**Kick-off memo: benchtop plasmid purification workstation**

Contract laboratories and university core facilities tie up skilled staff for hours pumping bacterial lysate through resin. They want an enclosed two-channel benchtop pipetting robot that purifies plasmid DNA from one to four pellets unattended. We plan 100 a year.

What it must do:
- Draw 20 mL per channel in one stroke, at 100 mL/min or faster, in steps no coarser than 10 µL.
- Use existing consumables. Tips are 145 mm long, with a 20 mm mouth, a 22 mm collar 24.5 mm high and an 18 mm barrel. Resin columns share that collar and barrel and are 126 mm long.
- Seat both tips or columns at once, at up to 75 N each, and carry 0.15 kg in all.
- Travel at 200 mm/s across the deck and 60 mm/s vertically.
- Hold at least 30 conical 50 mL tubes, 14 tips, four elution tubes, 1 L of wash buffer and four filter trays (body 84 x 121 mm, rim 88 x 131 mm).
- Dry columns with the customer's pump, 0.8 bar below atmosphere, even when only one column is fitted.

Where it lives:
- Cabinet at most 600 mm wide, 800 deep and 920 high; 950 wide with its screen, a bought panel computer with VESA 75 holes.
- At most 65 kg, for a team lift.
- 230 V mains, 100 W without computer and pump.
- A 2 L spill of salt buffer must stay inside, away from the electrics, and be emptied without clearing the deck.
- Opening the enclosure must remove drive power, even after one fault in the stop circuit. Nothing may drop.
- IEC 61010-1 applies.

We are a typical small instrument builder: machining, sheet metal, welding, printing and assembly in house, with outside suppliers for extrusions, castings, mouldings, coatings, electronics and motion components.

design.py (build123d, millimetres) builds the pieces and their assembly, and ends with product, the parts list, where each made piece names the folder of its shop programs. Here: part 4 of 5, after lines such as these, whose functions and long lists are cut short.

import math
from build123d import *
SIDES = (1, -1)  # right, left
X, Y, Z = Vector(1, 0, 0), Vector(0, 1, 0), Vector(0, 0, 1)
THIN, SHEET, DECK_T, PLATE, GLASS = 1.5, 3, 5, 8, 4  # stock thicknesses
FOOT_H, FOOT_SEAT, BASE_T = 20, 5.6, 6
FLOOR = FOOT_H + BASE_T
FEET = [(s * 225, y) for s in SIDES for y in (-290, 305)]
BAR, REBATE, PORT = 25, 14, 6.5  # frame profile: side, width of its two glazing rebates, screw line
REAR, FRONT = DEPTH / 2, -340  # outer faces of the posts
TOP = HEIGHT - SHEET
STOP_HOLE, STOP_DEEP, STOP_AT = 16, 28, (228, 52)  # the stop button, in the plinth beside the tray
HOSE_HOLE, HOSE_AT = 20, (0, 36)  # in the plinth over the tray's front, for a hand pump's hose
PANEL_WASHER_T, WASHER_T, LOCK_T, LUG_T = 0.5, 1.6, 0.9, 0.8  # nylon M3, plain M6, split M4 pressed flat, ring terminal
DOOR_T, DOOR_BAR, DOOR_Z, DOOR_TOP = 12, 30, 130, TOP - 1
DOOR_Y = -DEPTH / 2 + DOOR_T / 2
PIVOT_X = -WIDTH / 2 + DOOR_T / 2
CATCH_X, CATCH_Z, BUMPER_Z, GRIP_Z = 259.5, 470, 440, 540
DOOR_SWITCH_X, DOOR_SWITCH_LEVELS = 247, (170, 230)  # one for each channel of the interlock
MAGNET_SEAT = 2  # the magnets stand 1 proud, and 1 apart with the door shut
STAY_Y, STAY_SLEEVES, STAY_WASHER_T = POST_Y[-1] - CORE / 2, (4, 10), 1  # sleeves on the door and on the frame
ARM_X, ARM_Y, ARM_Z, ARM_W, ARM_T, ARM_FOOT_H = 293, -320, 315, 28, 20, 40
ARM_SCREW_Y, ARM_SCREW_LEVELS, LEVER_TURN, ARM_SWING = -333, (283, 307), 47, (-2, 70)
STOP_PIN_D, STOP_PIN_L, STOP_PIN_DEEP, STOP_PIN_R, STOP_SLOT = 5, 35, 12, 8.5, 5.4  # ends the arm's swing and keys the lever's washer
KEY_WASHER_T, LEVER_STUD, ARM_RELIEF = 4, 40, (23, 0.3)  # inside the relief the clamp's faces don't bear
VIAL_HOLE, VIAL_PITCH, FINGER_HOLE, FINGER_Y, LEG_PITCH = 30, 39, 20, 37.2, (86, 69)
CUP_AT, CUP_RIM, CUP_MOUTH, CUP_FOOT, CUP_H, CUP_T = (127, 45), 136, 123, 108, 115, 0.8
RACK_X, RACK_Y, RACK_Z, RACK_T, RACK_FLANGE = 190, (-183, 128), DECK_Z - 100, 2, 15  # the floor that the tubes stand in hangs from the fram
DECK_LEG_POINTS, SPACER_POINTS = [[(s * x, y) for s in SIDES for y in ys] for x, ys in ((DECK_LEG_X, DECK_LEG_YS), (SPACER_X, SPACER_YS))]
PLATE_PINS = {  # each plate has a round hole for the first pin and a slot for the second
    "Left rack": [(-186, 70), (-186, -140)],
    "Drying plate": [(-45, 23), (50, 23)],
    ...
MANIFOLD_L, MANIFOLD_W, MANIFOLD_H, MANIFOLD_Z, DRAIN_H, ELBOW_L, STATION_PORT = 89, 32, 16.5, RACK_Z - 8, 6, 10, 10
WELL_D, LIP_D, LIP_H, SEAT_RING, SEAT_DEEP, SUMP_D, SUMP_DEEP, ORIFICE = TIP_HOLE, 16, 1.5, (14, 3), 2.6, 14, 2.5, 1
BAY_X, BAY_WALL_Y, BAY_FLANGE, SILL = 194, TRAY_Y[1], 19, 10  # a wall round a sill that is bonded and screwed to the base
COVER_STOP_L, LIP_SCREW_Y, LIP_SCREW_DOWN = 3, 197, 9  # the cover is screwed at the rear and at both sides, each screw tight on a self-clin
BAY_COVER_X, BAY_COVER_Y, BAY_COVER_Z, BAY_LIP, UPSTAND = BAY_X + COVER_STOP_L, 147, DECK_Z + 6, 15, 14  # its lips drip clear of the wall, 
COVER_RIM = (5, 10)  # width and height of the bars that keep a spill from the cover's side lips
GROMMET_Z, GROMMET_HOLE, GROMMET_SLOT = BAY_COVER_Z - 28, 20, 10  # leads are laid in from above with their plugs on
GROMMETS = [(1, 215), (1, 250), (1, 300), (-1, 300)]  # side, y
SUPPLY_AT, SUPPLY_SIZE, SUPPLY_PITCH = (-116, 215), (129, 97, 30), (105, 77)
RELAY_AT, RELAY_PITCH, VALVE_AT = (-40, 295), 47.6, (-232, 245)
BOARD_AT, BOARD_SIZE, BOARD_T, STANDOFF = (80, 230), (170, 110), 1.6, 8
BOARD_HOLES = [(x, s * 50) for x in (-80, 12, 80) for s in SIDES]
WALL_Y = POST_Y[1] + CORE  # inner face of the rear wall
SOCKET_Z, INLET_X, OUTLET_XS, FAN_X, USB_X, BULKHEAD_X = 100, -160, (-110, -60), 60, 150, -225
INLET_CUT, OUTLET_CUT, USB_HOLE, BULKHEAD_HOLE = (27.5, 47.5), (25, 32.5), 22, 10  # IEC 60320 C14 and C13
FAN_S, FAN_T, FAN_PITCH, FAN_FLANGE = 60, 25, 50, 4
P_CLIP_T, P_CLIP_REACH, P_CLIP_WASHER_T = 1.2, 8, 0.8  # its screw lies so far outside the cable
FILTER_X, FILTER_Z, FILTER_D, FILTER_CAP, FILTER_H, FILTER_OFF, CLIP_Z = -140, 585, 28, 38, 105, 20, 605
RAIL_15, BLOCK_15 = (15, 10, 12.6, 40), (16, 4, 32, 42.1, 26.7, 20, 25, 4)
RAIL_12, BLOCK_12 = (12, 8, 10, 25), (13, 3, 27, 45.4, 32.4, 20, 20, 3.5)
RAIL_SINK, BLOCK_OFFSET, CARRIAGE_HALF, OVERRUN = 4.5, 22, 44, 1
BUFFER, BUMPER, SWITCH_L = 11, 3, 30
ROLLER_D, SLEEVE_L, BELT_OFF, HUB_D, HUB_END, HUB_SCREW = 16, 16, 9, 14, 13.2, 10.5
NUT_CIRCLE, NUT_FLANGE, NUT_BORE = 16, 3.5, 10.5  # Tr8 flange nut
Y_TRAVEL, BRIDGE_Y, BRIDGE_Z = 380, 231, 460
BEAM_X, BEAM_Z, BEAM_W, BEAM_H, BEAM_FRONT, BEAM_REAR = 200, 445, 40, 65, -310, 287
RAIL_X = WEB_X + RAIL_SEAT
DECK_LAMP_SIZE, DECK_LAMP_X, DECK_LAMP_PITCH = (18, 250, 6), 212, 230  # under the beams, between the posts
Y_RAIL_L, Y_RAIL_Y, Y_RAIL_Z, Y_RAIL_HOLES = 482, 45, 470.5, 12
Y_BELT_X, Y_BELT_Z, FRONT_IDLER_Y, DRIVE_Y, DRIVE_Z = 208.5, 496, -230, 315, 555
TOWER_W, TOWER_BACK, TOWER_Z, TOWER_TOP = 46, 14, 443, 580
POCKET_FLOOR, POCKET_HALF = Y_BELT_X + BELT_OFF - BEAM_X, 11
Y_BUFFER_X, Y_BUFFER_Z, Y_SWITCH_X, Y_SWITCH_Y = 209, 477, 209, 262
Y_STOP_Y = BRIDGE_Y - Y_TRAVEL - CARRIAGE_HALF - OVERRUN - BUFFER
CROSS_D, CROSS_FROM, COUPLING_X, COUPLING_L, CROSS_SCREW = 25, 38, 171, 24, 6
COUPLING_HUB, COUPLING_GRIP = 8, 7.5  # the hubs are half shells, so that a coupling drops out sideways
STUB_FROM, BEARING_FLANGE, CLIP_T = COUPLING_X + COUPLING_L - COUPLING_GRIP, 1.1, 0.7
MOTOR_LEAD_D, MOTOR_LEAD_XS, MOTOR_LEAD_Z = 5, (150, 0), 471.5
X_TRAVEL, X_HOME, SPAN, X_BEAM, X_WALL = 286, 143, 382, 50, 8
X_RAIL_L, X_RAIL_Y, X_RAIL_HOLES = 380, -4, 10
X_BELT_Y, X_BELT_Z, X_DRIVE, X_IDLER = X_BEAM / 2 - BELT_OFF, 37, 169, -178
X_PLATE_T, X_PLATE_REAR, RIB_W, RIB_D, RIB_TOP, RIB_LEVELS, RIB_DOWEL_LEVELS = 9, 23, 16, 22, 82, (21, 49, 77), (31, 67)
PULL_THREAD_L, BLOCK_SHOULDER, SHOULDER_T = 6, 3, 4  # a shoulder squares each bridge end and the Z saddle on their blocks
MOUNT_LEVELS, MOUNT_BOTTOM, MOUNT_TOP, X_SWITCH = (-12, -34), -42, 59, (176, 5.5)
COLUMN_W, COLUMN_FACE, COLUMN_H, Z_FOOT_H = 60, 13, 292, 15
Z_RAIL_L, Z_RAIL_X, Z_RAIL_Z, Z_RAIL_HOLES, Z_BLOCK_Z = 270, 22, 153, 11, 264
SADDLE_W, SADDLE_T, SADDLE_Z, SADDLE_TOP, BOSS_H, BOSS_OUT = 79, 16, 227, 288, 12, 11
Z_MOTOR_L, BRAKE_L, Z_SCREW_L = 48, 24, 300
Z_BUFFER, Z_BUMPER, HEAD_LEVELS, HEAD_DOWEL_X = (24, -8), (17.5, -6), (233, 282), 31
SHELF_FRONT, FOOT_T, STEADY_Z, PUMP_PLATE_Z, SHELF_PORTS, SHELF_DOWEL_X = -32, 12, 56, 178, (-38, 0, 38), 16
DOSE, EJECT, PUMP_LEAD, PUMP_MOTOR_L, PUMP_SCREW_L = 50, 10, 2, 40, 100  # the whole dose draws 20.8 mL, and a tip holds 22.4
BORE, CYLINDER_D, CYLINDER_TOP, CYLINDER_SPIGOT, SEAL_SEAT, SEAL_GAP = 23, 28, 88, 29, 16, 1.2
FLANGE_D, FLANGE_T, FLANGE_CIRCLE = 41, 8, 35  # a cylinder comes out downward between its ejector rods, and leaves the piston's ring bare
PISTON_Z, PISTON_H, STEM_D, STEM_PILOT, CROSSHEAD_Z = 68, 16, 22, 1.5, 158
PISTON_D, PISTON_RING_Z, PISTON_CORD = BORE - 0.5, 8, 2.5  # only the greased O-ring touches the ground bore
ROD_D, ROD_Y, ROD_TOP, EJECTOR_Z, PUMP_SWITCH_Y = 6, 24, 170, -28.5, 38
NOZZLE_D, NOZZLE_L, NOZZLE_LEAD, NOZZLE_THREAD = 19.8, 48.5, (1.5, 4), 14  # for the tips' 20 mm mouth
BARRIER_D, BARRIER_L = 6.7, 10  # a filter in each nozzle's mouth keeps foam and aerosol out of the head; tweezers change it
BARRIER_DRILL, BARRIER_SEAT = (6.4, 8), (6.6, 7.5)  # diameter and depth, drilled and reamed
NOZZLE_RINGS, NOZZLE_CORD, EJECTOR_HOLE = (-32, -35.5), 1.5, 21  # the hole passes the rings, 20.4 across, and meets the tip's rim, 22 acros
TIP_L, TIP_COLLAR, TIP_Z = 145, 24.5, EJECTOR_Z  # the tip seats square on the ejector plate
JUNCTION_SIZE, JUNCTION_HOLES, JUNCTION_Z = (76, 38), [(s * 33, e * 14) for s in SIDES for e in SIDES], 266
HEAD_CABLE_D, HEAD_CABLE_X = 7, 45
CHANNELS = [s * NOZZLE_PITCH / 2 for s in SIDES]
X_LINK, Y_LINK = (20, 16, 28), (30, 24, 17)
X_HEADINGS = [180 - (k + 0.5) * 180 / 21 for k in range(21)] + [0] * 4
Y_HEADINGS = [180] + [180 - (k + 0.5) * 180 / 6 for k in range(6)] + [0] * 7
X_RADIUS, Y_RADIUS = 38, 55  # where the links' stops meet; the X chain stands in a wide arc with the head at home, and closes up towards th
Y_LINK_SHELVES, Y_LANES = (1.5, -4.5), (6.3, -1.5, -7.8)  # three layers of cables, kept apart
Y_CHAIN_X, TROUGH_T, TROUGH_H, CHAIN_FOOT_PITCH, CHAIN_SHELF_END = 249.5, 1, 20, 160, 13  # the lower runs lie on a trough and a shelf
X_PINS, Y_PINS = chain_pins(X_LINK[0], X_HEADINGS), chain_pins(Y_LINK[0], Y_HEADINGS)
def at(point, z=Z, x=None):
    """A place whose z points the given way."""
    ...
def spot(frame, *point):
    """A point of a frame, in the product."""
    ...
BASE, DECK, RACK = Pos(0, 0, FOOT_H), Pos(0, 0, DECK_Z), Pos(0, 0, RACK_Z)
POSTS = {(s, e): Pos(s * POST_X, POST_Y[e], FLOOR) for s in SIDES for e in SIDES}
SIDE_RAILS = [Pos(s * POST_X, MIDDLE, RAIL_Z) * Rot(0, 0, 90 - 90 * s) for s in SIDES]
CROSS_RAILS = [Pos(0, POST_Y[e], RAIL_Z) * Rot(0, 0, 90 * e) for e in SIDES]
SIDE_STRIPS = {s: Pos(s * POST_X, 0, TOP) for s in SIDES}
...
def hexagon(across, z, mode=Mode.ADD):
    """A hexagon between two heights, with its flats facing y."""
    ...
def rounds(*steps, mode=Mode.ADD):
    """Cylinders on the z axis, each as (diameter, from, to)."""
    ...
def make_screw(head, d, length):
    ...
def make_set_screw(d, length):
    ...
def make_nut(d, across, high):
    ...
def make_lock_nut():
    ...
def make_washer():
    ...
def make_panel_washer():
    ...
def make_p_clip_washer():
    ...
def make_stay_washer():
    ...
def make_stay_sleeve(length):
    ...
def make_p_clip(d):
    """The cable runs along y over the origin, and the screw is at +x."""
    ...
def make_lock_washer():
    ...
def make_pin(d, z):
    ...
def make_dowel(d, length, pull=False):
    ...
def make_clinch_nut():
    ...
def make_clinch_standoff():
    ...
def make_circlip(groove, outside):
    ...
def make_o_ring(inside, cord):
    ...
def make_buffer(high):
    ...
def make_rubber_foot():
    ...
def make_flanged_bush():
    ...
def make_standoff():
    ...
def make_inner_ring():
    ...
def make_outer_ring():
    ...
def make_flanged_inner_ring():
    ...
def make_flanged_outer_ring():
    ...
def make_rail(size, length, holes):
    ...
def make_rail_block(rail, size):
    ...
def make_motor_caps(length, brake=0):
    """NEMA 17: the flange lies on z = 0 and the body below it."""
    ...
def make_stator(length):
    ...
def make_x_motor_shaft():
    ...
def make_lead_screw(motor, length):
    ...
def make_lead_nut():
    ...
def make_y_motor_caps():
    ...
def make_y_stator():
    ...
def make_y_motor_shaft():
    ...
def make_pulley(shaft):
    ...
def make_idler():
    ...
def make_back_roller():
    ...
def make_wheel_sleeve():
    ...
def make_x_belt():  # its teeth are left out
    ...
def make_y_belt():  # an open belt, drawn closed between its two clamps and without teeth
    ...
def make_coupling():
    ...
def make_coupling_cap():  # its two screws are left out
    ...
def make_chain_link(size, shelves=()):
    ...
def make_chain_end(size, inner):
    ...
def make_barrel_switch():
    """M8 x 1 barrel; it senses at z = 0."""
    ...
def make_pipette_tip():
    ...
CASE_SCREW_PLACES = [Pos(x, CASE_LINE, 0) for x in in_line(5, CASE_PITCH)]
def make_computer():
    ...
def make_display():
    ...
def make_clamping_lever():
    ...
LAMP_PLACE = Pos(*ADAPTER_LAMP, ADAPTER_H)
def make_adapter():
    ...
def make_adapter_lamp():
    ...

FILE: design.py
def make_power_supply():
    length, width, high = SUPPLY_SIZE
    with BuildPart() as supply:
        Box(*SUPPLY_SIZE, align=UP)
        block((length / 2 - 14, length), both(width / 2 - 2), (18, high), CUT)  # the terminals' step
        with Locations((-8, 0, high)), GridLocations(10, 28, 10, 3):
            Box(4, 22, 2, mode=CUT)
        bore(3, SUPPLY_SCREWS.places(SUPPLY, BASE_T), 3)
    return supply.part


def make_pump_relay():
    with BuildPart() as relay:
        Box(60, 45, 23, align=UP)
        for s in SIDES:
            block((s * (RELAY_PITCH / 2 - 5), s * 30), both(5), (3, 23), CUT)
            for e in SIDES:  # terminals
                block((s * 18, s * 30), (e * 7.2, e * 18.2), (16, 23), CUT)
        RELAY_SCREWS.clear(RELAY)
    return relay.part


def make_panel_socket(cut, behind, well):
    """An IEC 60320 snap-in socket; its flange lies on z = 0."""
    width, high = cut
    with BuildPart() as socket:
        with BuildSketch():
            RectangleRounded(width + 3.5, high + 4, 2)
        extrude(amount=3)
        with BuildSketch():
            RectangleRounded(width - 0.4, high - 0.4, 2.3)
        extrude(amount=-behind)
        with BuildSketch(Plane.XZ):
            for s in SIDES:
                Polygon(*[(s * (width / 2 - 0.5), -THIN - 0.1), (s * (width / 2 - 0.5), -THIN - 7), (s * (width / 2 + 0.6), -THIN - 0.1)][::s], align=None)
        extrude(amount=4, both=True)
        for x, y, depth in well:
            block(x, y, (3 - depth, 3), CUT)
    return socket.part


def make_mains_inlet():
    return make_panel_socket(INLET_CUT, 24, [(both(12.3), (-21.8, -5.2), 16.5), (both(12), (-3.7, 4.3), 1), (both(9.6), (7.5, 20.5), 1)])


def make_mains_outlet():
    return make_panel_socket(OUTLET_CUT, 22, [((x - 2.5, x + 2.5), (y - 1.2, y + 1.2), 15) for x, y in ((-2, -7), (2, 0), (-2, 7))])


def make_usb_socket():
    with BuildPart() as socket:
        rounds((USB_HOLE + 4, 0, 2), (USB_HOLE - 0.2, -20, 0))
        block(both(4.2), both(3.9), (-9, 2), CUT)  # USB type B
    return socket.part


def make_stop_button():
    """Its collar lies on z = 0."""
    with BuildPart() as button:
        rounds((24, 0, 3), (18, 3, 12), (30, 12, 22), (STOP_HOLE - 0.2, -STOP_DEEP, 0))
    return button.part


def make_hose_plug():
    with BuildPart() as stopper:
        rounds((HOSE_HOLE + 5, 0, 2), (HOSE_HOLE, -SHEET, 0), (HOSE_HOLE + 3, -SHEET - 2, -SHEET))
    return stopper.part


def make_bulkhead():
    with BuildPart() as union:
        hexagon(14, (0, 4))
        rounds((BULKHEAD_HOLE - 0.2, -9, 0), (6, -22, 18))
        rounds((4, -22, 18), mode=CUT)
    return union.part


def make_panel_nut(d):
    return make_nut(d - 0.2, d + 4, 4)


def make_fan():
    with BuildPart() as fan:
        with BuildSketch():
            RectangleRounded(FAN_S, FAN_S, 4)
            circles(4.3, grid(FAN_PITCH, FAN_PITCH))
        extrude(amount=FAN_FLANGE)
        mirror(about=Plane.XY.offset(FAN_T / 2))
        rounds((FAN_S - 0.4, 0, FAN_T))
        rounds((FAN_S - 3, 0, FAN_T), mode=CUT)
        rounds((31, 0, FAN_T - 1))
        with Locations((0, 0, 1.5)), PolarLocations(22, 3):  # struts
            Box(15, 3, 3)
        with Locations((0, 0, 14)), PolarLocations(21, 7):  # blades
            Box(12, 1, 18, rotation=(40, 0, 0))
    return fan.part


def make_grommet():
    with BuildPart() as grommet:
        rounds((25, 0, 2), (GROMMET_HOLE, -THIN, 0), (23, -THIN - 2, -THIN))
        rounds((15, -THIN - 2, 2), mode=CUT)
        block((-GROMMET_HOLE, 0), both(0.1), (-THIN - 2, 2), CUT)  # the slit
    return grommet.part


def make_deck_lamp():
    with BuildPart() as lamp:
        Box(*DECK_LAMP_SIZE, align=DOWN)
        DECK_LAMP_SCREWS[1].clear(DECK_LAMPS[1])
    return lamp.part


def make_earth_lug():
    with BuildPart() as lug:
        with BuildSketch():
            Circle(4)
            oblong((0, 12), both(2))
            Circle(2.15, mode=CUT)
        extrude(amount=LUG_T)
        with Locations(at((8, 0, 2.2), X)):
            Cylinder(2.2, 10, align=UP)
    return lug.part


VALVE_PORTS = [((-4, -15, 16), -Y), ((-4, 15, 16), Y), ((0, 0, 56), Z)]  # from the manifold, to the pump, vent


def make_vacuum_valve():
    with BuildPart() as valve:
        block(both(12), both(24), (0, 3))
        block(both(12), both(15), (0, 22))
        rounds((24, 22, 56))
        with Locations(*[at(point, way) for point, way in VALVE_PORTS]):
            Cylinder(2.5, 8, align=UP)
        VALVE_SCREWS.clear(VALVE)
    return valve.part


def make_hose_elbow():
    with BuildPart() as elbow:
        rounds((6, -7, 0))
        block(both(5), both(5), (0, ELBOW_L))
        with Locations(at((0, 0, 6), X)):
            Cylinder(2.5, 18, align=UP)
            Cylinder(1.5, 18, align=UP, mode=CUT)
        rounds((3, -7, 7.5), mode=CUT)
    return elbow.part


def make_vent_filter():
    with BuildPart() as capsule:
        rounds((FILTER_D, 0, FILTER_H), (FILTER_CAP, FILTER_H - 6, FILTER_H), (5, -10, 0))
        fillet(capsule.edges().sort_by(Axis.Z)[-1], 2)
    return capsule.part


def make_filter_clip():
    with BuildPart() as clip:
        with BuildSketch():
            Circle(FILTER_D / 2 + 2)
            oblong(both(7), (0, FILTER_OFF))
            Circle(FILTER_D / 2, mode=CUT)
            oblong(both(FILTER_D / 2 - 1), (-FILTER_D, 0), mode=CUT)
        extrude(amount=7, both=True)
        bore(4, CLIP_SCREW.places(FILTER_CLIP, THIN), 5.5)
    return clip.part


# ---------------------------------------------------------------- where the bought parts sit

Y_RAILS = [at((s * RAIL_X, Y_RAIL_Y, Y_RAIL_Z), -X * s, Y) for s in SIDES]
X_RAIL = BRIDGE * Pos(0, X_RAIL_Y, 0)
Z_RAILS = [COLUMN * at((s * Z_RAIL_X, COLUMN_FACE, Z_RAIL_Z), -Y, Z) for s in SIDES]
PAIR = both(BLOCK_OFFSET)
BLOCKS_15 = [rail * Pos(BRIDGE_Y - Y_RAIL_Y + x, 0, 0) for rail in Y_RAILS for x in PAIR] + [X_RAIL * Pos(X_HOME + x, 0, 0) for x in PAIR]
Y_MOTOR_PLACE = at(Y_MOTOR.position, X, Z)
X_MOTOR_PLACE = X_MOUNT * at((0, PLATE, 0), -Y, -Z)
Z_MOTOR_PLACE = Z_PLATE * at((0, 0, PLATE), -Z, X)
PUMP_MOTORS = [pump * at((0, 0, PUMP_PLATE_Z + PLATE), -Z, -X) for pump in PUMPS]
CROSS_SHAFTS = [at((s * CROSS_FROM, DRIVE_Y, DRIVE_Z), X * s, Z) for s in SIDES]
COUPLINGS = [shaft * Pos(0, 0, COUPLING_X - CROSS_FROM) for shaft in CROSS_SHAFTS]
Y_PULLEYS = [at((s * Y_BELT_X, DRIVE_Y, DRIVE_Z), -X * s, Z) for s in SIDES]
X_PULLEY = BRIDGE * at((X_DRIVE, X_BELT_Y, X_BELT_Z), Y, -Z)
FRONT_IDLERS = [at((s * Y_BELT_X, FRONT_IDLER_Y, Y_BELT_Z), -X * s) for s in SIDES]
CORNER_IDLERS, ROLLERS = [[at((s * Y_BELT_X, DRIVE_Y + y, DRIVE_Z + z), -X * s) for s in SIDES] for y, z in TOWER_WHEELS]
IDLERS = FRONT_IDLERS + CORNER_IDLERS + [BRIDGE * at((X_IDLER, X_BELT_Y, X_BELT_Z), -Y)]
TOWER_BEARINGS = [TOWERS[s] * at((s * x, 0, 0), X * s * way) for s in SIDES for x, way in ((TOWER_W, 1), (POCKET_FLOOR, -1))]
Z_BEARING = COLUMN * Pos(0, 0, Z_FOOT_H - 5)
BUFFERS = ([at((s * Y_BUFFER_X, y, Y_BUFFER_Z), way) for s in SIDES for y, way in ((BEAM_REAR, Y), (Y_STOP_Y, -Y))]
           + [COLUMN * at((s * Z_BUFFER[0], Z_BUFFER[1], Z_FOOT_H), -Z) for s in SIDES])
BUMPERS = ([at((CATCH_X, FRONT, BUMPER_Z), Y)] + [Y_CARRIAGES[s] * at((0, 0, BLOCK_15[0] + X_PLATE_T / 2), X) for s in SIDES]
           + [Z_PLATE * Pos(s * Z_BUMPER[0], Z_BUMPER[1], 0) for s in SIDES])
SWITCHES = [  # the sensing face, and how far behind it the lock nut ends
    (Pos(-Y_SWITCH_X, Y_SWITCH_Y, Y_RAIL_Z - BLOCK_15[2] / 2 - 1), Y_RAIL_Z - BLOCK_15[2] / 2 - 1 - BEAM_Z + 4),
    (BRIDGE * at((X_SWITCH[0], X_RAIL_Y + BLOCK_15[2] / 2 + 1, X_SWITCH[1]), -Y, X), X_BEAM / 2 + PLATE + 4 - X_RAIL_Y - BLOCK_15[2] / 2 - 1),
    (COLUMN * at((0, BOSS_OUT + 1.2, Z_SWITCH_Z), -Y, Z), COLUMN_FACE + PLATE + 4 - BOSS_OUT - 1.2),
    *[(pump * at((0, PUMP_SWITCH_Y, CROSSHEAD_Z + PLATE + 1.5), -Z, X), PUMP_PLATE_Z + 4 - CROSSHEAD_Z - 1.5) for pump in PUMPS],
    *[(at((DOOR_SWITCH_X, FRONT + 1, z), -Y, X), BAR + 4 - 1) for z in DOOR_SWITCH_LEVELS]]
MAGNETS = [at((CATCH_X, FRONT + MAGNET_SEAT, CATCH_Z), -Y), *[at((x, DOOR_Y + DOOR_T / 2 - MAGNET_SEAT, z), Y) for x, z in DOOR_MAGNETS]]
CLINCH_NUTS = [*BAY_FLANGE_SCREWS.nuts(THIN), *Y_FIXED_SCREWS.nuts(TROUGH_T)]
COVER_STOPS = [place for screws in (BAY_COVER_SCREWS, *LIP_SCREWS.values()) for place in screws.stops(THIN)]
EARTH_WASHERS = [seat * Pos(0, 0, LUG_T + LOCK_T) for seat in EARTH_SEATS]
RODS = [HEAD * Pos(x, y, 0) for x, y in ROD_SEATS]
X_LINKS = [X_CHAIN * Pos(pin) * Rot(0, -heading, 0) for pin, heading in zip(X_PINS, X_HEADINGS)]
Y_LINKS = [Y_CHAIN * Pos(pin) * Rot(0, -heading, 0) for pin, heading in zip(Y_PINS, Y_HEADINGS)]
ELBOW = MANIFOLD * at((-MANIFOLD_L / 2, 0, DRAIN_H), -X, Z)
FILTER = Pos(FILTER_X, WALL_Y - FILTER_OFF, FILTER_Z)


def on_wall(x):
    return at((x, WALL_FACE, SOCKET_Z), Y, -X)


def screws_of(head, d, length):
    """Every screw of one size, placed."""
    screw = make_screw(head, d, length)
    return [mouth * Pos(0, 0, -screws.sink) * screw for screws in Screws.patterns if screws.size == f"{head} M{d}x{length}" for mouth in screws.mouths]


def dowels_of(*patterns):
    """The dowels of some patterns of one size, placed."""
    first = patterns[0]
    return placed(make_dowel(first.d, first.length, first.pull), [mouth * Pos(0, 0, -dowels.deep) for dowels in patterns for mouth in dowels.mouths])


def placed(piece, places):
    return [place * piece for place in places]


def under_heads(thickness, *patterns):
    """Where the washers of some screws stand."""
    return [mouth * Pos(0, 0, -thickness) for screws in patterns for mouth in screws.mouths]

if __name__ == "__main__":
    assembly = Compound(children=[
        BASE * make_base_plate(),  # Base plate-1
        *placed(make_rubber_foot(), [Pos(x, y, FOOT_H) for x, y in FEET]),  # Rubber foot
        POSTS[1, 1] * make_right_rear_post(),  # Right rear post-1
        POSTS[-1, 1] * make_left_rear_post(),  # Left rear post-1
        POSTS[1, -1] * make_catch_post(),  # Catch post-1
        POSTS[-1, -1] * make_hinge_post(),  # Hinge post-1
        *placed(make_side_rail(), SIDE_RAILS),  # Side top bar
        *placed(make_cross_rail(), CROSS_RAILS),  # Cross top bar
        SIDE_STRIPS[1] * make_right_strip(),  # Right strip-1
        SIDE_STRIPS[-1] * make_left_strip(),  # Left strip-1
        END_STRIPS[1] * make_rear_strip(),  # Rear strip-1
        END_STRIPS[-1] * make_front_strip(),  # Front strip-1
        WINDOW * make_top_window(),  # Top window-1
        *placed(make_side_panel(), PANELS),  # Side panel
        *placed(make_panel_washer(), under_heads(PANEL_WASHER_T, *PANEL_SCREWS.values())),  # Panel washer
        WALL * make_rear_wall(),  # Rear wall-1
        PLINTH * make_plinth(),  # Plinth-1
        STOP_BUTTON * make_stop_button(),  # Stop button-1
        STOP_BUTTON * Pos(0, 0, -SHEET - 4) * make_panel_nut(STOP_HOLE),  # Stop button nut-1
        HOSE_PLUG * make_hose_plug(),  # Hose plug-1
        STILES[-1] * make_hinge_stile(),  # Hinge stile-1
        STILES[1] * make_catch_stile(),  # Catch stile-1
        *placed(make_door_rail(), DOOR_RAILS),  # Door bar
        DOOR_RAILS[0] * Pos(0, 0, PANE_Z) * make_door_pane(),  # Door pane-1
        HINGE * make_hinge_block(),  # Hinge block-1
        HINGE * Pos(0, 0, -13) * make_pin(6, (0, 20)),  # Pivot dowel-1
        Pos(PIVOT_X, DOOR_Y, TOP) * make_pivot_pin(),  # Pivot pin-1
        *placed(make_flanged_bush(), [at((PIVOT_X, DOOR_Y, DOOR_Z), -Z), at((PIVOT_X, DOOR_Y, DOOR_TOP))] + [rod * at((0, 0, CROSSHEAD_Z), -Z) for rod in RODS]),  # Flanged bush
        *placed(make_pin(8, (0, 3)), MAGNETS),  # Magnet
        STAY_BRACKET * make_stay_bracket(),  # Stay bracket-1
        STAY * make_door_stay(),  # Door stay-1
        STAY * make_stay_sleeve(STAY_SLEEVES[0]),  # Stay pivot sleeve-1
        STAY_PIN * make_stay_sleeve(STAY_SLEEVES[1]),  # Stay guide sleeve-1
        *placed(make_stay_washer(), under_heads(STAY_WASHER_T, *STAY_SCREWS)),  # Stay washer
        ARM * make_arm_foot(),  # Arm foot-1
        ARM * make_arm_link(),  # Arm link-1
        ARM * STOP_PIN * Pos(0, 0, -STOP_PIN_DEEP) * make_dowel(STOP_PIN_D, STOP_PIN_L),  # Stop pin-1
        ARM * Pos(0, 0, ARM_T) * make_key_washer(),  # Key washer-1
        ARM * Pos(0, 0, ARM_T + KEY_WASHER_T) * Rot(0, 0, LEVER_TURN) * make_clamping_lever(),  # Clamping lever-1
        *placed(make_washer(), under_heads(WASHER_T, MOUNT_SCREW)),  # Washer
        SCREEN_MOUNT * make_screen_mount(),  # Screen mount-1
        SCREEN * make_computer(),  # Panel computer-1
        SCREEN * make_display(),  # Touch screen-1
        *placed(make_screw(SUNK, 3, 6), [SCREEN * place for place in CASE_SCREW_PLACES]),  # Case screw
        ADAPTER * make_adapter(),  # Mains adapter-1
        ADAPTER * LAMP_PLACE * make_adapter_lamp(),  # Adapter lamp-1

        TRAY * make_drip_tray(),  # Drip tray-1
        TRAY * make_tray_front(),  # Tray front-1
        TRAY * make_tray_back(),  # Tray back-1
        DECK * make_deck_frame(),  # Deck frame-1
        *placed(make_deck_leg(), [Pos(x, y, FLOOR) for x, y in DECK_LEG_POINTS]),  # Deck leg
        *placed(make_deck_spacer(), [Pos(x, y, RACK_Z) for x, y in SPACER_POINTS]),  # Deck spacer
        RACK * make_rack_floor(),  # Rack floor-1
        DECK * make_left_rack(),  # Left rack-1
        DECK * make_drying_plate(),  # Drying plate-1
        DECK * make_centre_rack(),  # Centre rack-1
        DECK * make_holder_plate(),  # Holder plate-1
        DECK * make_cup_plate(),  # Cup plate-1
        DECK * make_right_rack(),  # Right rack-1
        DECK * make_bay_plate(),  # Bay plate-1
        HOLDER * make_holder_top(),  # Holder top-1
        *placed(make_holder_leg(), [HOLDER * Pos(x, y, -DECK_T) for x, y in grid(*LEG_PITCH)]),  # Holder leg
        Pos(*CUP_AT, RACK_Z) * make_wash_cup(),  # Wash cup-1
        MANIFOLD * make_drying_manifold(),  # Drying manifold-1
        *placed(make_o_ring(*SEAT_RING), [MANIFOLD * Pos(x, 0, MANIFOLD_H - SEAT_DEEP / 2) for x in CHANNELS]),  # Column seal
        GUIDE * make_column_guide(),  # Column guide-1
        ELBOW * make_hose_elbow(),  # Hose elbow-1

        BAY * make_bay_sill(),  # Electronics sill-1
        BAY * make_bay_wall(),  # Electronics wall-1
        BAY_COVER * make_bay_cover(),  # Electronics cover-1
        BAY_COVER * make_cover_gasket(),  # Cover gasket-1
        *placed(make_cover_rim(), [BAY_COVER * Pos(s * (BAY_COVER_X - BEND_RELIEF - COVER_RIM[0] / 2), 0, 0) for s in SIDES]),  # Cover rim
        COVER_STUD * make_pin(4, (0, 10)),  # Earth stud-1
        *placed(make_clinch_nut(), CLINCH_NUTS),  # Clinch nut
        *placed(make_clinch_standoff(), COVER_STOPS),  # Clinch standoff
        *placed(make_grommet(), [at((s * BAY_X, y, GROMMET_Z), X * s, Z) for s, y in GROMMETS]),  # Grommet
        SUPPLY * make_power_supply(),  # Power supply-1
        RELAY * make_pump_relay(),  # Pump relay-1
        *placed(make_earth_lug(), EARTH_SEATS),  # Earth lug
        *placed(make_lock_washer(), RELAY_SCREWS.mouths + EARTH_WASHERS),  # Lock washer
        *placed(make_nut(4, 7, 3.2), EARTH_WASHERS[-3:]),  # Earth nut
        VALVE * make_vacuum_valve(),  # Vacuum valve-1
        BOARD * make_controller_board(),  # Controller board-1
        *placed(make_standoff(), [board * Pos(x, y, -STANDOFF) for board, holes in ((BOARD, BOARD_HOLES), (JUNCTION, JUNCTION_HOLES)) for x, y in holes]),  # Standoff
        on_wall(INLET_X) * make_mains_inlet(),  # Mains inlet-1
        *placed(make_mains_outlet(), [on_wall(x) for x in OUTLET_XS]),  # Mains outlet
        on_wall(USB_X) * make_usb_socket(),  # USB socket-1
        on_wall(USB_X) * Pos(0, 0, -THIN - 4) * make_panel_nut(USB_HOLE),  # USB socket nut-1
        on_wall(BULKHEAD_X) * make_bulkhead(),  # Bulkhead union-1
        on_wall(BULKHEAD_X) * Pos(0, 0, -THIN - 4) * make_panel_nut(BULKHEAD_HOLE),  # Bulkhead nut-1
        FAN * make_fan(),  # Fan-1
        *placed(make_lock_nut(), [FAN * Pos(x, y, FAN_FLANGE) for x, y in grid(FAN_PITCH, FAN_PITCH)]),  # Fan nut
        FILTER_CLIP * make_filter_clip(),  # Filter clip-1
        FILTER * make_vent_filter(),  # Vent filter-1

        *placed(make_chain_post(), GANTRY_POSTS[:2]),  # Chain post
        *placed(make_gantry_post(), GANTRY_POSTS[2:]),  # Gantry post
        *placed(make_post_cap(), POST_CAPS),  # Post cap
        BEAMS[1] * make_right_y_beam(),  # Right Y beam-1
        BEAMS[-1] * make_left_y_beam(),  # Left Y beam-1
        *placed(make_deck_lamp(), DECK_LAMPS.values()),  # Deck lamp
        *placed(make_beam_cap(), [BEAMS[s] * Pos(0, BEAM_FRONT - THIN / 2, 0) * Rot(0, 0, 90 - 90 * s) for s in SIDES]),  # Beam cap
        *placed(make_rail(RAIL_15, Y_RAIL_L, Y_RAIL_HOLES), Y_RAILS),  # Y rail
        *placed(make_rail_block(RAIL_15, BLOCK_15), BLOCKS_15[:4]),  # Y rail block
        TOWERS[1] * make_right_tower(),  # Right tower-1
        TOWERS[-1] * make_left_tower(),  # Left tower-1
        *placed(make_tower_cover(), [TOWERS[1], TOWERS[-1] * Pos(-THIN, 0, 0)]),  # Tower cover
        *placed(make_flanged_outer_ring(), TOWER_BEARINGS),  # Tower bearing outer ring
        *placed(make_flanged_inner_ring(), TOWER_BEARINGS),  # Tower bearing inner ring
        *placed(make_stub_shaft(), [at((s * STUB_FROM, DRIVE_Y, DRIVE_Z), X * s, Z) for s in SIDES]),  # Stub shaft
        *placed(make_circlip(6, 12), [at((s * (STUB_FROM + STUB_GROOVE), DRIVE_Y, DRIVE_Z), -X * s, Z) for s in SIDES]),  # Shaft circlip
        *placed(make_pulley(8), Y_PULLEYS),  # Y pulley
        *placed(make_set_screw(3, 3), [pulley * at((flat + 3, 0, HUB_SCREW), X) for pulley, flat in zip([*Y_PULLEYS, X_PULLEY], (3.5, 3.5, 2))]),  # Pulley set screw
        *placed(make_idler(), IDLERS),  # Idler
        *placed(make_wheel_sleeve(), IDLERS),  # Idler sleeve
        *placed(make_back_roller(), ROLLERS),  # Back roller
        *placed(make_wheel_sleeve(), ROLLERS),  # Roller sleeve
        *placed(make_y_belt(), [Pos(s * Y_BELT_X, DRIVE_Y, Y_BELT_Z) for s in SIDES]),  # Y belt
        *placed(make_belt_tensioner(), TENSIONERS.values()),  # Belt tensioner
        *placed(make_y_stop(), Y_STOPS.values()),  # Y stop
        TIE * make_rear_tie(),  # Rear tie-1
        *placed(make_p_clip(MOTOR_LEAD_D), MOTOR_LEAD_CLIPS),  # Motor lead clip
        Y_MOTOR * make_y_motor_plate(),  # Y motor plate-1
        Y_MOTOR_PLACE * make_y_motor_caps(),  # Y motor-1
        Y_MOTOR_PLACE * make_y_stator(),  # Y motor stator-1
        Y_MOTOR_PLACE * make_y_motor_shaft(),  # Y motor shaft-1
        *placed(make_cross_shaft(), CROSS_SHAFTS),  # Cross shaft
        *placed(make_set_screw(4, 8), [shaft * at((3.5 + 8, 0, CROSS_SCREW), X) for shaft in CROSS_SHAFTS]),  # Shaft set screw
        *placed(make_coupling(), COUPLINGS),  # Coupling
        *placed(make_coupling_cap(), [coupling * Pos(0, 0, z) for coupling in COUPLINGS for z in (COUPLING_GRIP / 2, COUPLING_L - COUPLING_GRIP / 2)]),  # Coupling cap
        *placed(make_y_carriage(), Y_CARRIAGES.values()),  # Bridge end
        *placed(make_belt_clamp(), CLAMPS),  # Belt clamp
        *placed(make_buffer(BUFFER), BUFFERS),  # Buffer
        *placed(make_buffer(BUMPER), BUMPERS),  # Bumper
        *placed(make_barrel_switch(), [place for place, _ in SWITCHES[:-2]]),  # Home switch
        *placed(make_barrel_switch(), [place for place, _ in SWITCHES[-2:]]),  # Door switch
        *placed(make_nut(8, 13, 4), [place * Pos(0, 0, -behind) for place, behind in SWITCHES]),  # Switch nut
        TROUGH * make_chain_trough(),  # Chain trough-1
        Y_CHAIN * make_chain_end(Y_LINK, True),  # Y chain fixed end-1
        *placed(make_chain_link(Y_LINK, Y_LINK_SHELVES), Y_LINKS),  # Y chain link
        Y_CHAIN_END * make_chain_end(Y_LINK, False),  # Y chain moving end-1
        CHAIN_ARM * make_chain_arm(),  # Chain arm-1

        BRIDGE * make_x_beam(),  # X beam-1
        X_RAIL * make_rail(RAIL_15, X_RAIL_L, X_RAIL_HOLES),  # X rail-1
        *placed(make_rail_block(RAIL_15, BLOCK_15), BLOCKS_15[4:]),  # X rail block
        X_MOUNT * make_x_motor_mount(),  # X motor mount-1
        X_MOTOR_PLACE * make_motor_caps(PUMP_MOTOR_L),  # X motor-1
        X_MOTOR_PLACE * make_stator(PUMP_MOTOR_L),  # X motor stator-1
        X_MOTOR_PLACE * make_x_motor_shaft(),  # X motor shaft-1
        X_PULLEY * make_pulley(5),  # X pulley-1
        IDLER_MOUNT * make_x_idler_mount(),  # X idler mount-1
        BRIDGE * Pos((X_DRIVE + X_IDLER) / 2, X_BELT_Y, X_BELT_Z) * make_x_belt(),  # X belt-1
        CARRIAGE * make_x_carriage(),  # Column base-1
        *placed(make_chain_foot(), CHAIN_FEET),  # Chain foot
        CHAIN_SHELF * make_chain_shelf(),  # Chain shelf-1
        X_CHAIN * make_chain_end(X_LINK, True),  # X chain fixed end-1
        *placed(make_chain_link(X_LINK), X_LINKS),  # X chain link
        X_CHAIN_END * make_chain_end(X_LINK, False),  # X chain moving end-1
        CHAIN_BRACKET * make_chain_bracket(),  # Chain bracket-1

        COLUMN * make_z_column(),  # Z column-1
        *placed(make_rail(RAIL_12, Z_RAIL_L, Z_RAIL_HOLES), Z_RAILS),  # Z rail
        *placed(make_rail_block(RAIL_12, BLOCK_12), [rail * Pos(Z_BLOCK_Z - Z_RAIL_Z, 0, 0) for rail in Z_RAILS]),  # Z rail block
        COLUMN * make_z_foot(),  # Z foot-1
        Z_BEARING * make_outer_ring(),  # Z bearing outer ring-1
        Z_BEARING * make_inner_ring(),  # Z bearing inner ring-1
        Z_PLATE * make_z_motor_plate(),  # Z motor plate-1
        Z_MOTOR_PLACE * make_motor_caps(Z_MOTOR_L, BRAKE_L),  # Z motor-1
        Z_MOTOR_PLACE * make_stator(Z_MOTOR_L),  # Z motor stator-1
        Z_MOTOR_PLACE * make_lead_screw(Z_MOTOR_L, Z_SCREW_L),  # Z lead screw-1
        SADDLE * Rot(180, 0, 0) * make_lead_nut(),  # Z lead nut-1
        SADDLE * make_z_saddle(),  # Z saddle-1

        HEAD * make_head_back_plate(),  # Head back plate-1
        HEAD * make_head_foot_plate(),  # Head foot plate-1
        STEADY * make_steady_plate(),  # Steady plate-1
        PUMP_PLATE * make_pump_motor_plate(),  # Pump motor plate-1
        *placed(make_motor_caps(PUMP_MOTOR_L), PUMP_MOTORS),  # Pump motor
        *placed(make_stator(PUMP_MOTOR_L), PUMP_MOTORS),  # Pump motor stator
        *placed(make_lead_screw(PUMP_MOTOR_L, PUMP_SCREW_L), PUMP_MOTORS),  # Pump lead screw
        *placed(make_lead_nut(), [pump * Pos(0, 0, CROSSHEAD_Z + PLATE) for pump in PUMPS]),  # Pump lead nut
        *placed(make_pump_cylinder(), PUMPS),  # Pump cylinder
        *placed(make_piston(), [pump * Pos(0, 0, PISTON_Z) for pump in PUMPS]),  # Piston
        *placed(make_o_ring(PISTON_GROOVE[0], PISTON_CORD), [pump * Pos(0, 0, PISTON_Z + PISTON_RING_Z) for pump in PUMPS]),  # Piston seal
        *placed(make_crosshead(), [pump * Pos(0, 0, CROSSHEAD_Z) for pump in PUMPS]),  # Crosshead
        *placed(make_ejector_rod(), [rod * Pos(0, 0, ROD_Z) for rod in RODS]),  # Ejector rod
        *placed(make_circlip(5, 11), [rod * Pos(0, 0, z) * Rot(0, 0, 90 + 90 * s) for rod, s in zip(RODS, (1, 1, -1, -1)) for z in CLIP_LEVELS]),  # Rod circlip
        *placed(make_ejector_spring(), [rod * Pos(0, 0, FOOT_T) for rod in RODS]),  # Ejector spring
        *placed(make_ejector_plate(), [pump * Pos(0, 0, EJECTOR_Z) for pump in PUMPS]),  # Ejector plate
        *placed(make_nozzle(), PUMPS),  # Nozzle
        *placed(make_o_ring(12, 1.5), [pump * Pos(0, 0, SEAL_Z - SEAL_GAP / 2) for pump in PUMPS]),  # Nozzle face seal
        *placed(make_dowel(BARRIER_D, BARRIER_L), [pump * Pos(0, 0, BARRIER_DRILL[1] - BARRIER_L - NOZZLE_L) for pump in PUMPS]),  # Aerosol filter
        *placed(make_o_ring(NOZZLE_GROOVE[0], NOZZLE_CORD), [pump * Pos(0, 0, z) for pump in PUMPS for z in NOZZLE_RINGS]),  # Tip seal
        *placed(make_pipette_tip(), [pump * Pos(0, 0, TIP_Z) for pump in PUMPS]),  # Pipette tip
        JUNCTION * make_junction_board(),  # Junction board-1
        HEAD_CABLE_CLIP * make_p_clip(HEAD_CABLE_D),  # Head cable clip-1
        *placed(make_p_clip_washer(), under_heads(P_CLIP_WASHER_T, *MOTOR_LEAD_SCREWS, HEAD_CABLE_SCREW)),  # Clip washer
        HEAD * make_head_cover(),  # Head cover-1
        HEAD * make_head_side_panel(),  # Head side panel-1

        *screws_of(BUTTON, 3, 6),  # Button screw M3x6
        *screws_of(BUTTON, 3, 8),  # Button screw M3x8
        *screws_of(BUTTON, 3, 10),  # Button screw M3x10
        *screws_of(BUTTON, 4, 6),  # Button screw M4x6
        *screws_of(BUTTON, 4, 8),  # Button screw M4x8
        *screws_of(BUTTON, 4, 10),  # Button screw M4x10
        *screws_of(BUTTON, 4, 12),  # Button screw M4x12
        *screws_of(CAP, 3, 8),  # Cap screw M3x8
        *screws_of(CAP, 3, 10),  # Cap screw M3x10
        *screws_of(CAP, 3, 12),  # Cap screw M3x12
        *screws_of(CAP, 3, 16),  # Cap screw M3x16
        *screws_of(CAP, 3, 20),  # Cap screw M3x20
        *screws_of(CAP, 4, 10),  # Cap screw M4x10
        *screws_of(CAP, 4, 12),  # Cap screw M4x12
        *screws_of(CAP, 4, 16),  # Cap screw M4x16
        *screws_of(CAP, 4, 20),  # Cap screw M4x20
        *screws_of(CAP, 4, 25),  # Cap screw M4x25
        *screws_of(CAP, 5, 16),  # Cap screw M5x16
        *screws_of(CAP, 6, 12),  # Cap screw M6x12
        *screws_of(CAP, 6, 16),  # Cap screw M6x16
        *screws_of(SUNK, 3, 8),  # Countersunk screw M3x8
        *screws_of(SUNK, 3, 12),  # Countersunk screw M3x12
        *screws_of(SUNK, 4, 16),  # Countersunk screw M4x16
        *screws_of(SUNK, 4, 20),  # Countersunk screw M4x20
        *dowels_of(PLATE_DOWELS),  # Dowel 4x10
        *dowels_of(SHELF_DOWELS),  # Dowel 4x16

        *dowels_of(POST_FOOT_DOWELS),  # Dowel 5x12
        *dowels_of(COLUMN_DOWELS, HEAD_DOWELS),  # Dowel 5x16
        *dowels_of(POST_CAP_DOWELS),  # Dowel 5x20
        *dowels_of(*BRIDGE_DOWELS.values()),  # Pull dowel 5x16
    ])

    def copies(name, *counts):
        return [f"{name}-{count}" for count in counts or (1,)]

    def every(name, count):
        return copies(name, *range(1, count + 1))

    def made(material, finish, *names, **more):
        return {name: {"folder": name.lower().replace(" ", "_"), "material": material, "finish": finish, **more} for name in names}

    def bought(name, material, finish, grams, **more):
        return {"bought": name, "material": material, "finish": finish, "grams": grams, **more}

    def axial(male, d, pitch, start, end):
        return [thread(male, d, pitch, (0, 0, start), (0, 0, end))]

    def block_threads(size):
        return [thread(False, 3, 0.5, (x, y, size[0]), (x, y, size[0] - size[7])) for x, y in block_holes(size, 0)]

    MACHINED, PROFILE, ALLOY_SHEET, STAINLESS = "aluminium 6061-T6", "aluminium 6063-T6", "aluminium 5052-H32", "stainless steel 304"
    SATIN, BLACK = "anodised aluminium", "black anodised"
    MOTOR_THREADS = [thread(False, 3, 0.5, (x, y, 0), (x, y, -4.5)) for x, y in MOTOR_HOLES]
    HUB_THREAD = [thread(False, 3, 0.5, (HUB_D / 2, 0, HUB_SCREW), (2, 0, HUB_SCREW))]
    Y_GUIDE, X_GUIDE = [f"profile rail and carriage miniature 15, standard, {length} long, 4.61 kN" for length in (Y_RAIL_L, X_RAIL_L)]
    Z_GUIDE = f"profile rail and carriage miniature 12, long, {Z_RAIL_L} long, 3.72 kN"
    Y_STEPPER = "stepper motor NEMA 23 x 56, double shaft 8, 1.2 N m, 2 A"
    X_STEPPER = "stepper motor NEMA 17 x 40, 0.42 N m, 1.7 A"
    Z_STEPPER = "lead screw stepper motor NEMA 17 x 48, 0.55 N m, 1.7 A, Tr8 x 4, 300 long, with power-off brake 0.3 N m 24 V"
    PUMP_STEPPER = "lead screw stepper motor NEMA 17 x 40, 0.42 N m, 1.7 A, Tr8 x 2, 100 long"
    IDLER, ROLLER = "idler pulley HTD 3M, 16 teeth, on ball bearings, bore 4", "smooth idler roller 16 x 12 on ball bearings, bore 4"
    X_CARRIER, Y_CARRIER = [f"cable chain {width} x {high}, pitch {pitch}, bend radius {radius}, with end brackets and tie combs"
                            for (pitch, high, width), radius in ((X_LINK, X_RADIUS), (Y_LINK, Y_RADIUS))]
    COUPLING = "flexible clamp coupling 8 to 8, 25 x 24, with half-shell hubs"
    COMPUTER, BRICK = "panel computer, 12 inch touch screen, 19 V 40 W, VESA 75", "desktop mains adapter 230 V to 19 V, 65 W"
    USB, BULKHEAD = "panel socket USB type B, M22, with nut", "bulkhead hose union 6 mm, M10, polypropylene, with nut"
    STOP_SWITCH = "emergency stop button, 16 mm, latching, red on a yellow collar, two positively opening contacts, IP65, with nut"

    pieces = {
        **made(MACHINED, SATIN, "Base plate", "Right strip", "Left strip", "Rear strip", "Front strip", "Hinge stile", "Catch stile", "Door bar", "Hinge block",
               "Stay bracket", "Deck frame", "Deck leg", "Deck spacer", "Holder leg", "Electronics sill", "Cover rim", "Post cap", "Right tower", "Left tower",
               "Belt tensioner", "Y stop", "Rear tie", "Bridge end", "Belt clamp", "X beam", "X motor mount", "X idler mount", "Column base",
               "Z column", "Z foot", "Z motor plate", "Z saddle", "Head back plate", "Pump motor plate", "Crosshead"),
        **made(MACHINED, BLACK, "Arm foot", "Arm link", "Cross shaft", "Y motor plate", "Chain foot"),
        **made(MACHINED, "hard anodised aluminium", "Head foot plate", "Steady plate", "Piston"),
        **made(MACHINED, "hard anodised aluminium", "Pump cylinder", threads=axial(False, 10, 1, SEAL_Z, CYLINDER_FLOOR)),
        **made(PROFILE, SATIN, "Right rear post", "Left rear post", "Catch post", "Hinge post", "Side top bar", "Cross top bar", "Gantry post", "Chain post",
               "Right Y beam", "Left Y beam"),
        **made(ALLOY_SHEET, SATIN, "Plinth", "Rack floor", *PLATE_PINS, "Holder top", "Electronics wall", "Electronics cover",
               "Beam cap", "Tower cover", "Chain arm", "Head cover", "Head side panel"),
        **made(ALLOY_SHEET, BLACK, "Screen mount", "Chain bracket", "Chain shelf"),
        **made(ALLOY_SHEET, "grey paint", "Rear wall"),
        **made("acrylic", "#c4c8c8 clear", "Top window"),
        **made("acrylic", "#70767a clear", "Side panel", "Door pane"),
        **made(STAINLESS, "stainless steel", "Door stay", "Key washer", "Drip tray", "Tray front", "Tray back", "Chain trough", "Wash cup", "Ejector plate", "Ejector spring"),
        **made("stainless steel 303", "stainless steel", "Pivot pin", "Stub shaft", "Ejector rod"),
        **made("stainless steel 303", "stainless steel", "Nozzle", threads=axial(True, 10, 1, 2 - FLANGE_T, NOZZLE_TOP)),
        **made("acetal (POM)", "black plastic", "Drying manifold", "Column guide"),
        **made("foam", "black rubber", "Cover gasket"),  # closed-cell EPDM
        **made("FR4", "green", "Controller board", "Junction board"),
        **{screws.name: {"bought": screws.size, "finish": "stainless steel"} for screws in Screws.patterns},
        **{dowels.name: {"bought": dowels.size, "finish": "stainless steel"} for dowels in Dowels.patterns if not dowels.pull},
        "Pull dowel 5x16": bought("hardened dowel pin with internal thread M3, DIN 7979 D, 5 x 16, with air flat", "steel", "ground steel", 2.1, threads=axial(False, 3, 0.5, 16, 16 - PULL_THREAD_L)),
        **{name: {"bought": size} for name, size in {
            "Pivot dowel": "ISO2338 6x20", "Magnet": "MAGNET 8x3", "Clinch nut": "CLINCH M3", "Earth stud": "STUD M4x10", "Washer": "ISO7089 M6", "Switch nut": "ISO4035 M8x1",
            "Shaft circlip": "DIN6799 6", "Rod circlip": "DIN6799 5", "Pulley set screw": "ISO4026 M3x3", "Shaft set screw": "ISO4026 M4x8",
            "Buffer": f"FOOT 10x{BUFFER}", "Bumper": f"FOOT 10x{BUMPER}", "Panel washer": "NYLON M3", "Clip washer": "ISO7089 M4", "Earth nut": "ISO4032 M4",
            "Clinch standoff": f"STANDOFF M3x{COVER_STOP_L}", "Fan nut": "ISO10511 M4", "Z bearing outer ring": "BEARING 688", "Z bearing inner ring": "BEARING 688"}.items()},
        **{name: {"bought": f"ORING {size}", "material": f"rubber {compound}"} for name, size, compound in (
            ("Column seal", "14x3", "EPDM"), ("Tip seal", "17x1.5", "EPDM"), ("Piston seal", "18x2.5", "FKM"), ("Nozzle face seal", "12x1.5", "FKM"))},
        "Stay washer": bought("large or penny washer ISO7093 M4, 12 x 1, zinc steel", "mild steel", "zinc steel", 0.77),
        **{f"Stay {use} sleeve": bought(f"aluminium round spacer M4 x {length}, plain, outside 8", "aluminium", "plain aluminium", round(0.097 * length, 2))
           for use, length in zip(("pivot", "guide"), STAY_SLEEVES)},
        "Motor lead clip": bought(f"nylon P-clip {MOTOR_LEAD_D} mm, 10 wide, M4, black", "pa6", "black plastic", 0.6),
        "Head cable clip": bought(f"nylon P-clip {HEAD_CABLE_D} mm, 10 wide, M4, black", "pa6", "black plastic", 0.7),
        "Rubber foot": bought("rubber foot 38 x 20 with a steel washer, for M6", "rubber", "black rubber", 22),
        "Flanged bush": bought("flanged plain bush 6 x 8 x 8, plastic", "pom", "black plastic", 0.35),
        "Stop pin": bought(f"hardened dowel pin ISO 8734, {STOP_PIN_D} x {STOP_PIN_L}, martensitic stainless", "stainless steel 420", "ground steel", 5.3),
        "Clamping lever": bought(f"adjustable clamping lever M6 x {LEVER_STUD}, lever 45 mm, zinc", "zinc", "black paint", 42, threads=axial(True, 6, 1, 0, -LEVER_STUD)),
        "Panel computer": bought(COMPUTER, "aluminium case with electronics", SATIN, 2400, threads=VESA_SCREWS.threads(SCREEN, 9) + [
            thread(False, 3, 0.5, spot(place, 0, 0, -2), spot(place, 0, 0, -8)) for place in CASE_SCREW_PLACES]),
        "Touch screen": bought(COMPUTER, "glass", "#a4a9c4 plastic", 220),
        "Case screw": {"bought": "ISO10642 M3x6", "finish": "stainless steel"},
        "Mains adapter": bought(BRICK, "abs case with electronics", "black plastic", 260),
        "Adapter lamp": bought(BRICK, "pc", "#2060ff plastic", 0.06),
        "Hose elbow": bought("hose elbow M6 to 4 mm barb, polypropylene, with its sealing ring", "pp", "white plastic", 1.1, threads=axial(True, 6, 1, 0, -7)),
        "Grommet": bought("split rubber grommet for a 20 mm hole, 20 x 15, 1.5 mm panel", "rubber", "black rubber", 1.9, flexible=True),
        "Deck lamp": bought("sealed LED light bar 24 V 4 W, 250 x 18 x 6, with lead", "aluminium case with electronics", "white plastic", 48),
        "Power supply": bought("enclosed power supply 24 V 108 W, 4.5 A, 129 x 97 x 30", "aluminium case with electronics", "aluminium", 340, threads=SUPPLY_SCREWS.threads(SUPPLY, 2)),
        "Pump relay": bought("solid state relay 25 A, 24 to 380 V AC, control 3 to 32 V DC", "potted plastic on aluminium", "white plastic", 103),
        "Lock washer": bought("split lock washer for M4, 7.6 across, zinc-plated", "spring steel", "zinc steel", 0.2),
        "Earth lug": bought("ring terminal M4, 1.5 mm2", "copper", "tin", 1),
        "Vacuum valve": bought("isolating solenoid valve 3/2, 24 V 4 W, 4 mm barbs, polypropylene and EPDM", "pp with a copper coil", "black plastic", 110),
        "Standoff": bought("brass board standoff M3 x 8 with a 6 mm stud", "brass", "brass", 1.78, threads=axial(True, 3, 0.5, -0.75, -6) + axial(False, 3, 0.5, STANDOFF, 2)),
        "Mains inlet": bought("mains inlet module IEC C14, 250 V 10 A, with two-pole switch and 6.3 A fuse, snap-in", "pa6", "black plastic", 28),
        "Mains outlet": bought("IEC appliance outlet C13, 10 A, snap-in, 1.5 mm", "pa6", "black plastic", 16),
        "USB socket": bought(USB, "pa6", "black plastic", 11, threads=axial(True, USB_HOLE - 0.2, 1, 0, -20)),
        "USB socket nut": bought(USB, "pa6", "black plastic", 1, threads=axial(False, USB_HOLE - 0.2, 1, 0, 4)),
        "Stop button": bought(STOP_SWITCH, "pa6", "#c81e1e plastic", 22, threads=axial(True, STOP_HOLE - 0.2, 1, 0, -STOP_DEEP)),
        "Stop button nut": bought(STOP_SWITCH, "pa6", "black plastic", 1, threads=axial(False, STOP_HOLE - 0.2, 1, 0, 4)),
        "Hose plug": bought(f"rubber plug for a {HOSE_HOLE} mm hole, {SHEET} mm panel", "rubber", "black rubber", 3.5, flexible=True),
        "Bulkhead union": bought(BULKHEAD, "pp", "white plastic", 1.6, threads=axial(True, BULKHEAD_HOLE - 0.2, 1, 0, -9)),
        "Bulkhead nut": bought(BULKHEAD, "pp", "white plastic", 0.4, threads=axial(False, BULKHEAD_HOLE - 0.2, 1, 0, 4)),
        "Fan": bought("axial fan 60 x 60 x 25, 24 V 2 W, 38 m3/h", "pbt", "black plastic", 64),
        "Filter clip": bought("pipe clip 28 mm with an M4 insert", "pa6", "white plastic", 3.5, threads=CLIP_SCREW.threads(FILTER_CLIP, 5.5)),
        "Vent filter": bought("vent filter capsule 0.2 micron, 28 x 105", "pp", "white plastic", 35),
        "Y rail": bought(Y_GUIDE, "bearing steel", "ground steel", round(1.06 * Y_RAIL_L)),
        "Y rail block": bought(Y_GUIDE, "bearing steel", "ground steel", 59, threads=block_threads(BLOCK_15)),
        "X rail": bought(X_GUIDE, "bearing steel", "ground steel", round(1.06 * X_RAIL_L)),
        "X rail block": bought(X_GUIDE, "bearing steel", "ground steel", 59, threads=block_threads(BLOCK_15)),
        "Z rail": bought(Z_GUIDE, "bearing steel", "ground steel", round(0.65 * Z_RAIL_L)),
        "Z rail block": bought(Z_GUIDE, "bearing steel", "ground steel", 54, threads=block_threads(BLOCK_12)),
        "Tower bearing outer ring": bought("flanged ball bearing F688-2RS, 8 x 16 x 5", "bearing steel", "steel", 3),
        "Tower bearing inner ring": bought("flanged ball bearing F688-2RS, 8 x 16 x 5", "bearing steel", "steel", 1.4),
        "Y pulley": bought("timing pulley HTD 3M, 16 teeth, bore 8", "aluminium", "aluminium", 6, threads=HUB_THREAD),
        "X pulley": bought("timing pulley HTD 3M, 16 teeth, bore 5", "aluminium", "aluminium", 7, threads=HUB_THREAD),
        "Idler": bought(IDLER, "aluminium", "aluminium", 4),
        "Idler sleeve": bought(IDLER, "steel", "steel", 5),
        "Back roller": bought(ROLLER, "aluminium", "aluminium", 5),
        "Roller sleeve": bought(ROLLER, "steel", "steel", 5),
        "Y belt": bought("timing belt HTD 3M, 9 wide, open, 1233 long", "rubber", "black rubber", 25, flexible=True),
        "X belt": bought("timing belt HTD 3M, 9 wide, 741 long", "rubber", "black rubber", 15, flexible=True),
        "Coupling": bought(COUPLING, "aluminium", "aluminium", 15),
        "Coupling cap": bought(COUPLING, "aluminium", "aluminium", 5),
        "Y motor": bought(Y_STEPPER, "aluminium", "black paint", 150),
        "Y motor stator": bought(Y_STEPPER, "laminated steel", "black paint", 510),
        "Y motor shaft": bought(Y_STEPPER, "steel", "steel", 40),
        "X motor": bought(X_STEPPER, "aluminium", "aluminium", 54, threads=MOTOR_THREADS),
        "X motor stator": bought(X_STEPPER, "laminated steel", "black paint", 220),
        "X motor shaft": bought(X_STEPPER, "steel", "steel", 18),
        "Z motor": bought(Z_STEPPER, "aluminium", "aluminium", 230, threads=MOTOR_THREADS),
        "Z motor stator": bought(Z_STEPPER, "laminated steel", "black paint", 310),
        "Z lead screw": bought(Z_STEPPER, STAINLESS, "rolled steel", 115, threads=axial(True, 8, 2, 3, Z_SCREW_L - Z_FOOT_H)),
        "Z lead nut": bought(Z_STEPPER, "brass", "brass", 14, threads=axial(False, 8, 2, NUT_FLANGE - 15, NUT_FLANGE)),
        "Pump motor": bought(PUMP_STEPPER, "aluminium", "aluminium", 54, threads=MOTOR_THREADS),
        "Pump motor stator": bought(PUMP_STEPPER, "laminated steel", "black paint", 220),
        "Pump lead screw": bought(PUMP_STEPPER, STAINLESS, "rolled steel", 45, threads=axial(True, 8, 2, 3, PUMP_SCREW_L)),
        "Pump lead nut": bought(PUMP_STEPPER, "brass", "brass", 14, threads=axial(False, 8, 2, NUT_FLANGE - 15, NUT_FLANGE)),
        "Home switch": bought("inductive home switch M8 x 1 x 30, NPN, 24 V 10 mA, 2 mm on all metals (factor 1)", "brass", "nickel", 9, threads=axial(True, 8, 1, 0, -SWITCH_L)),
        "Door switch": bought("reed door switch M8 x 1 x 30, 24 V 0.5 A", "brass", "nickel", 8, threads=axial(True, 8, 1, 0, -SWITCH_L)),
        **{f"X chain {part}": bought(X_CARRIER, "pa6", "black plastic", 2.5) for part in ("fixed end", "link", "moving end")},
        **{f"Y chain {part}": bought(Y_CARRIER, "pa6", "black plastic", 4.5) for part in ("fixed end", "link", "moving end")},
        "Aerosol filter": bought(f"pipette tip cone filter {BARRIER_D} x {BARRIER_L}, sintered hydrophobic polyethylene", "HDPE", "white plastic", 0.2),
        "Pipette tip": bought("disposable pipette tip 20 mL", "pp", "white plastic", 6),
    }

    # What moves as one
    CHAINS = {"X": (X_LINKS, "bridge", "carriage", X_CHAIN_END), "Y": (Y_LINKS, "frame", "bridge", Y_CHAIN_END)}
    LINK_BENDS = {axis: [before - heading for before, heading in zip([180, *headings], headings)] for axis, headings in (("X", X_HEADINGS), ("Y", Y_HEADINGS))}
    LINK_STOPS = {axis: 2 * math.degrees(math.asin(link[0] / 2 / radius)) for axis, link, radius in (("X", X_LINK, X_RADIUS), ("Y", Y_LINK, Y_RADIUS))}
    WHEELS = {"right front idler": "Idler-1", "left front idler": "Idler-2", "right corner idler": "Idler-3", "left corner idler": "Idler-4", "x idler": "Idler-5",
              "right back roller": "Back roller-1", "left back roller": "Back roller-2"}
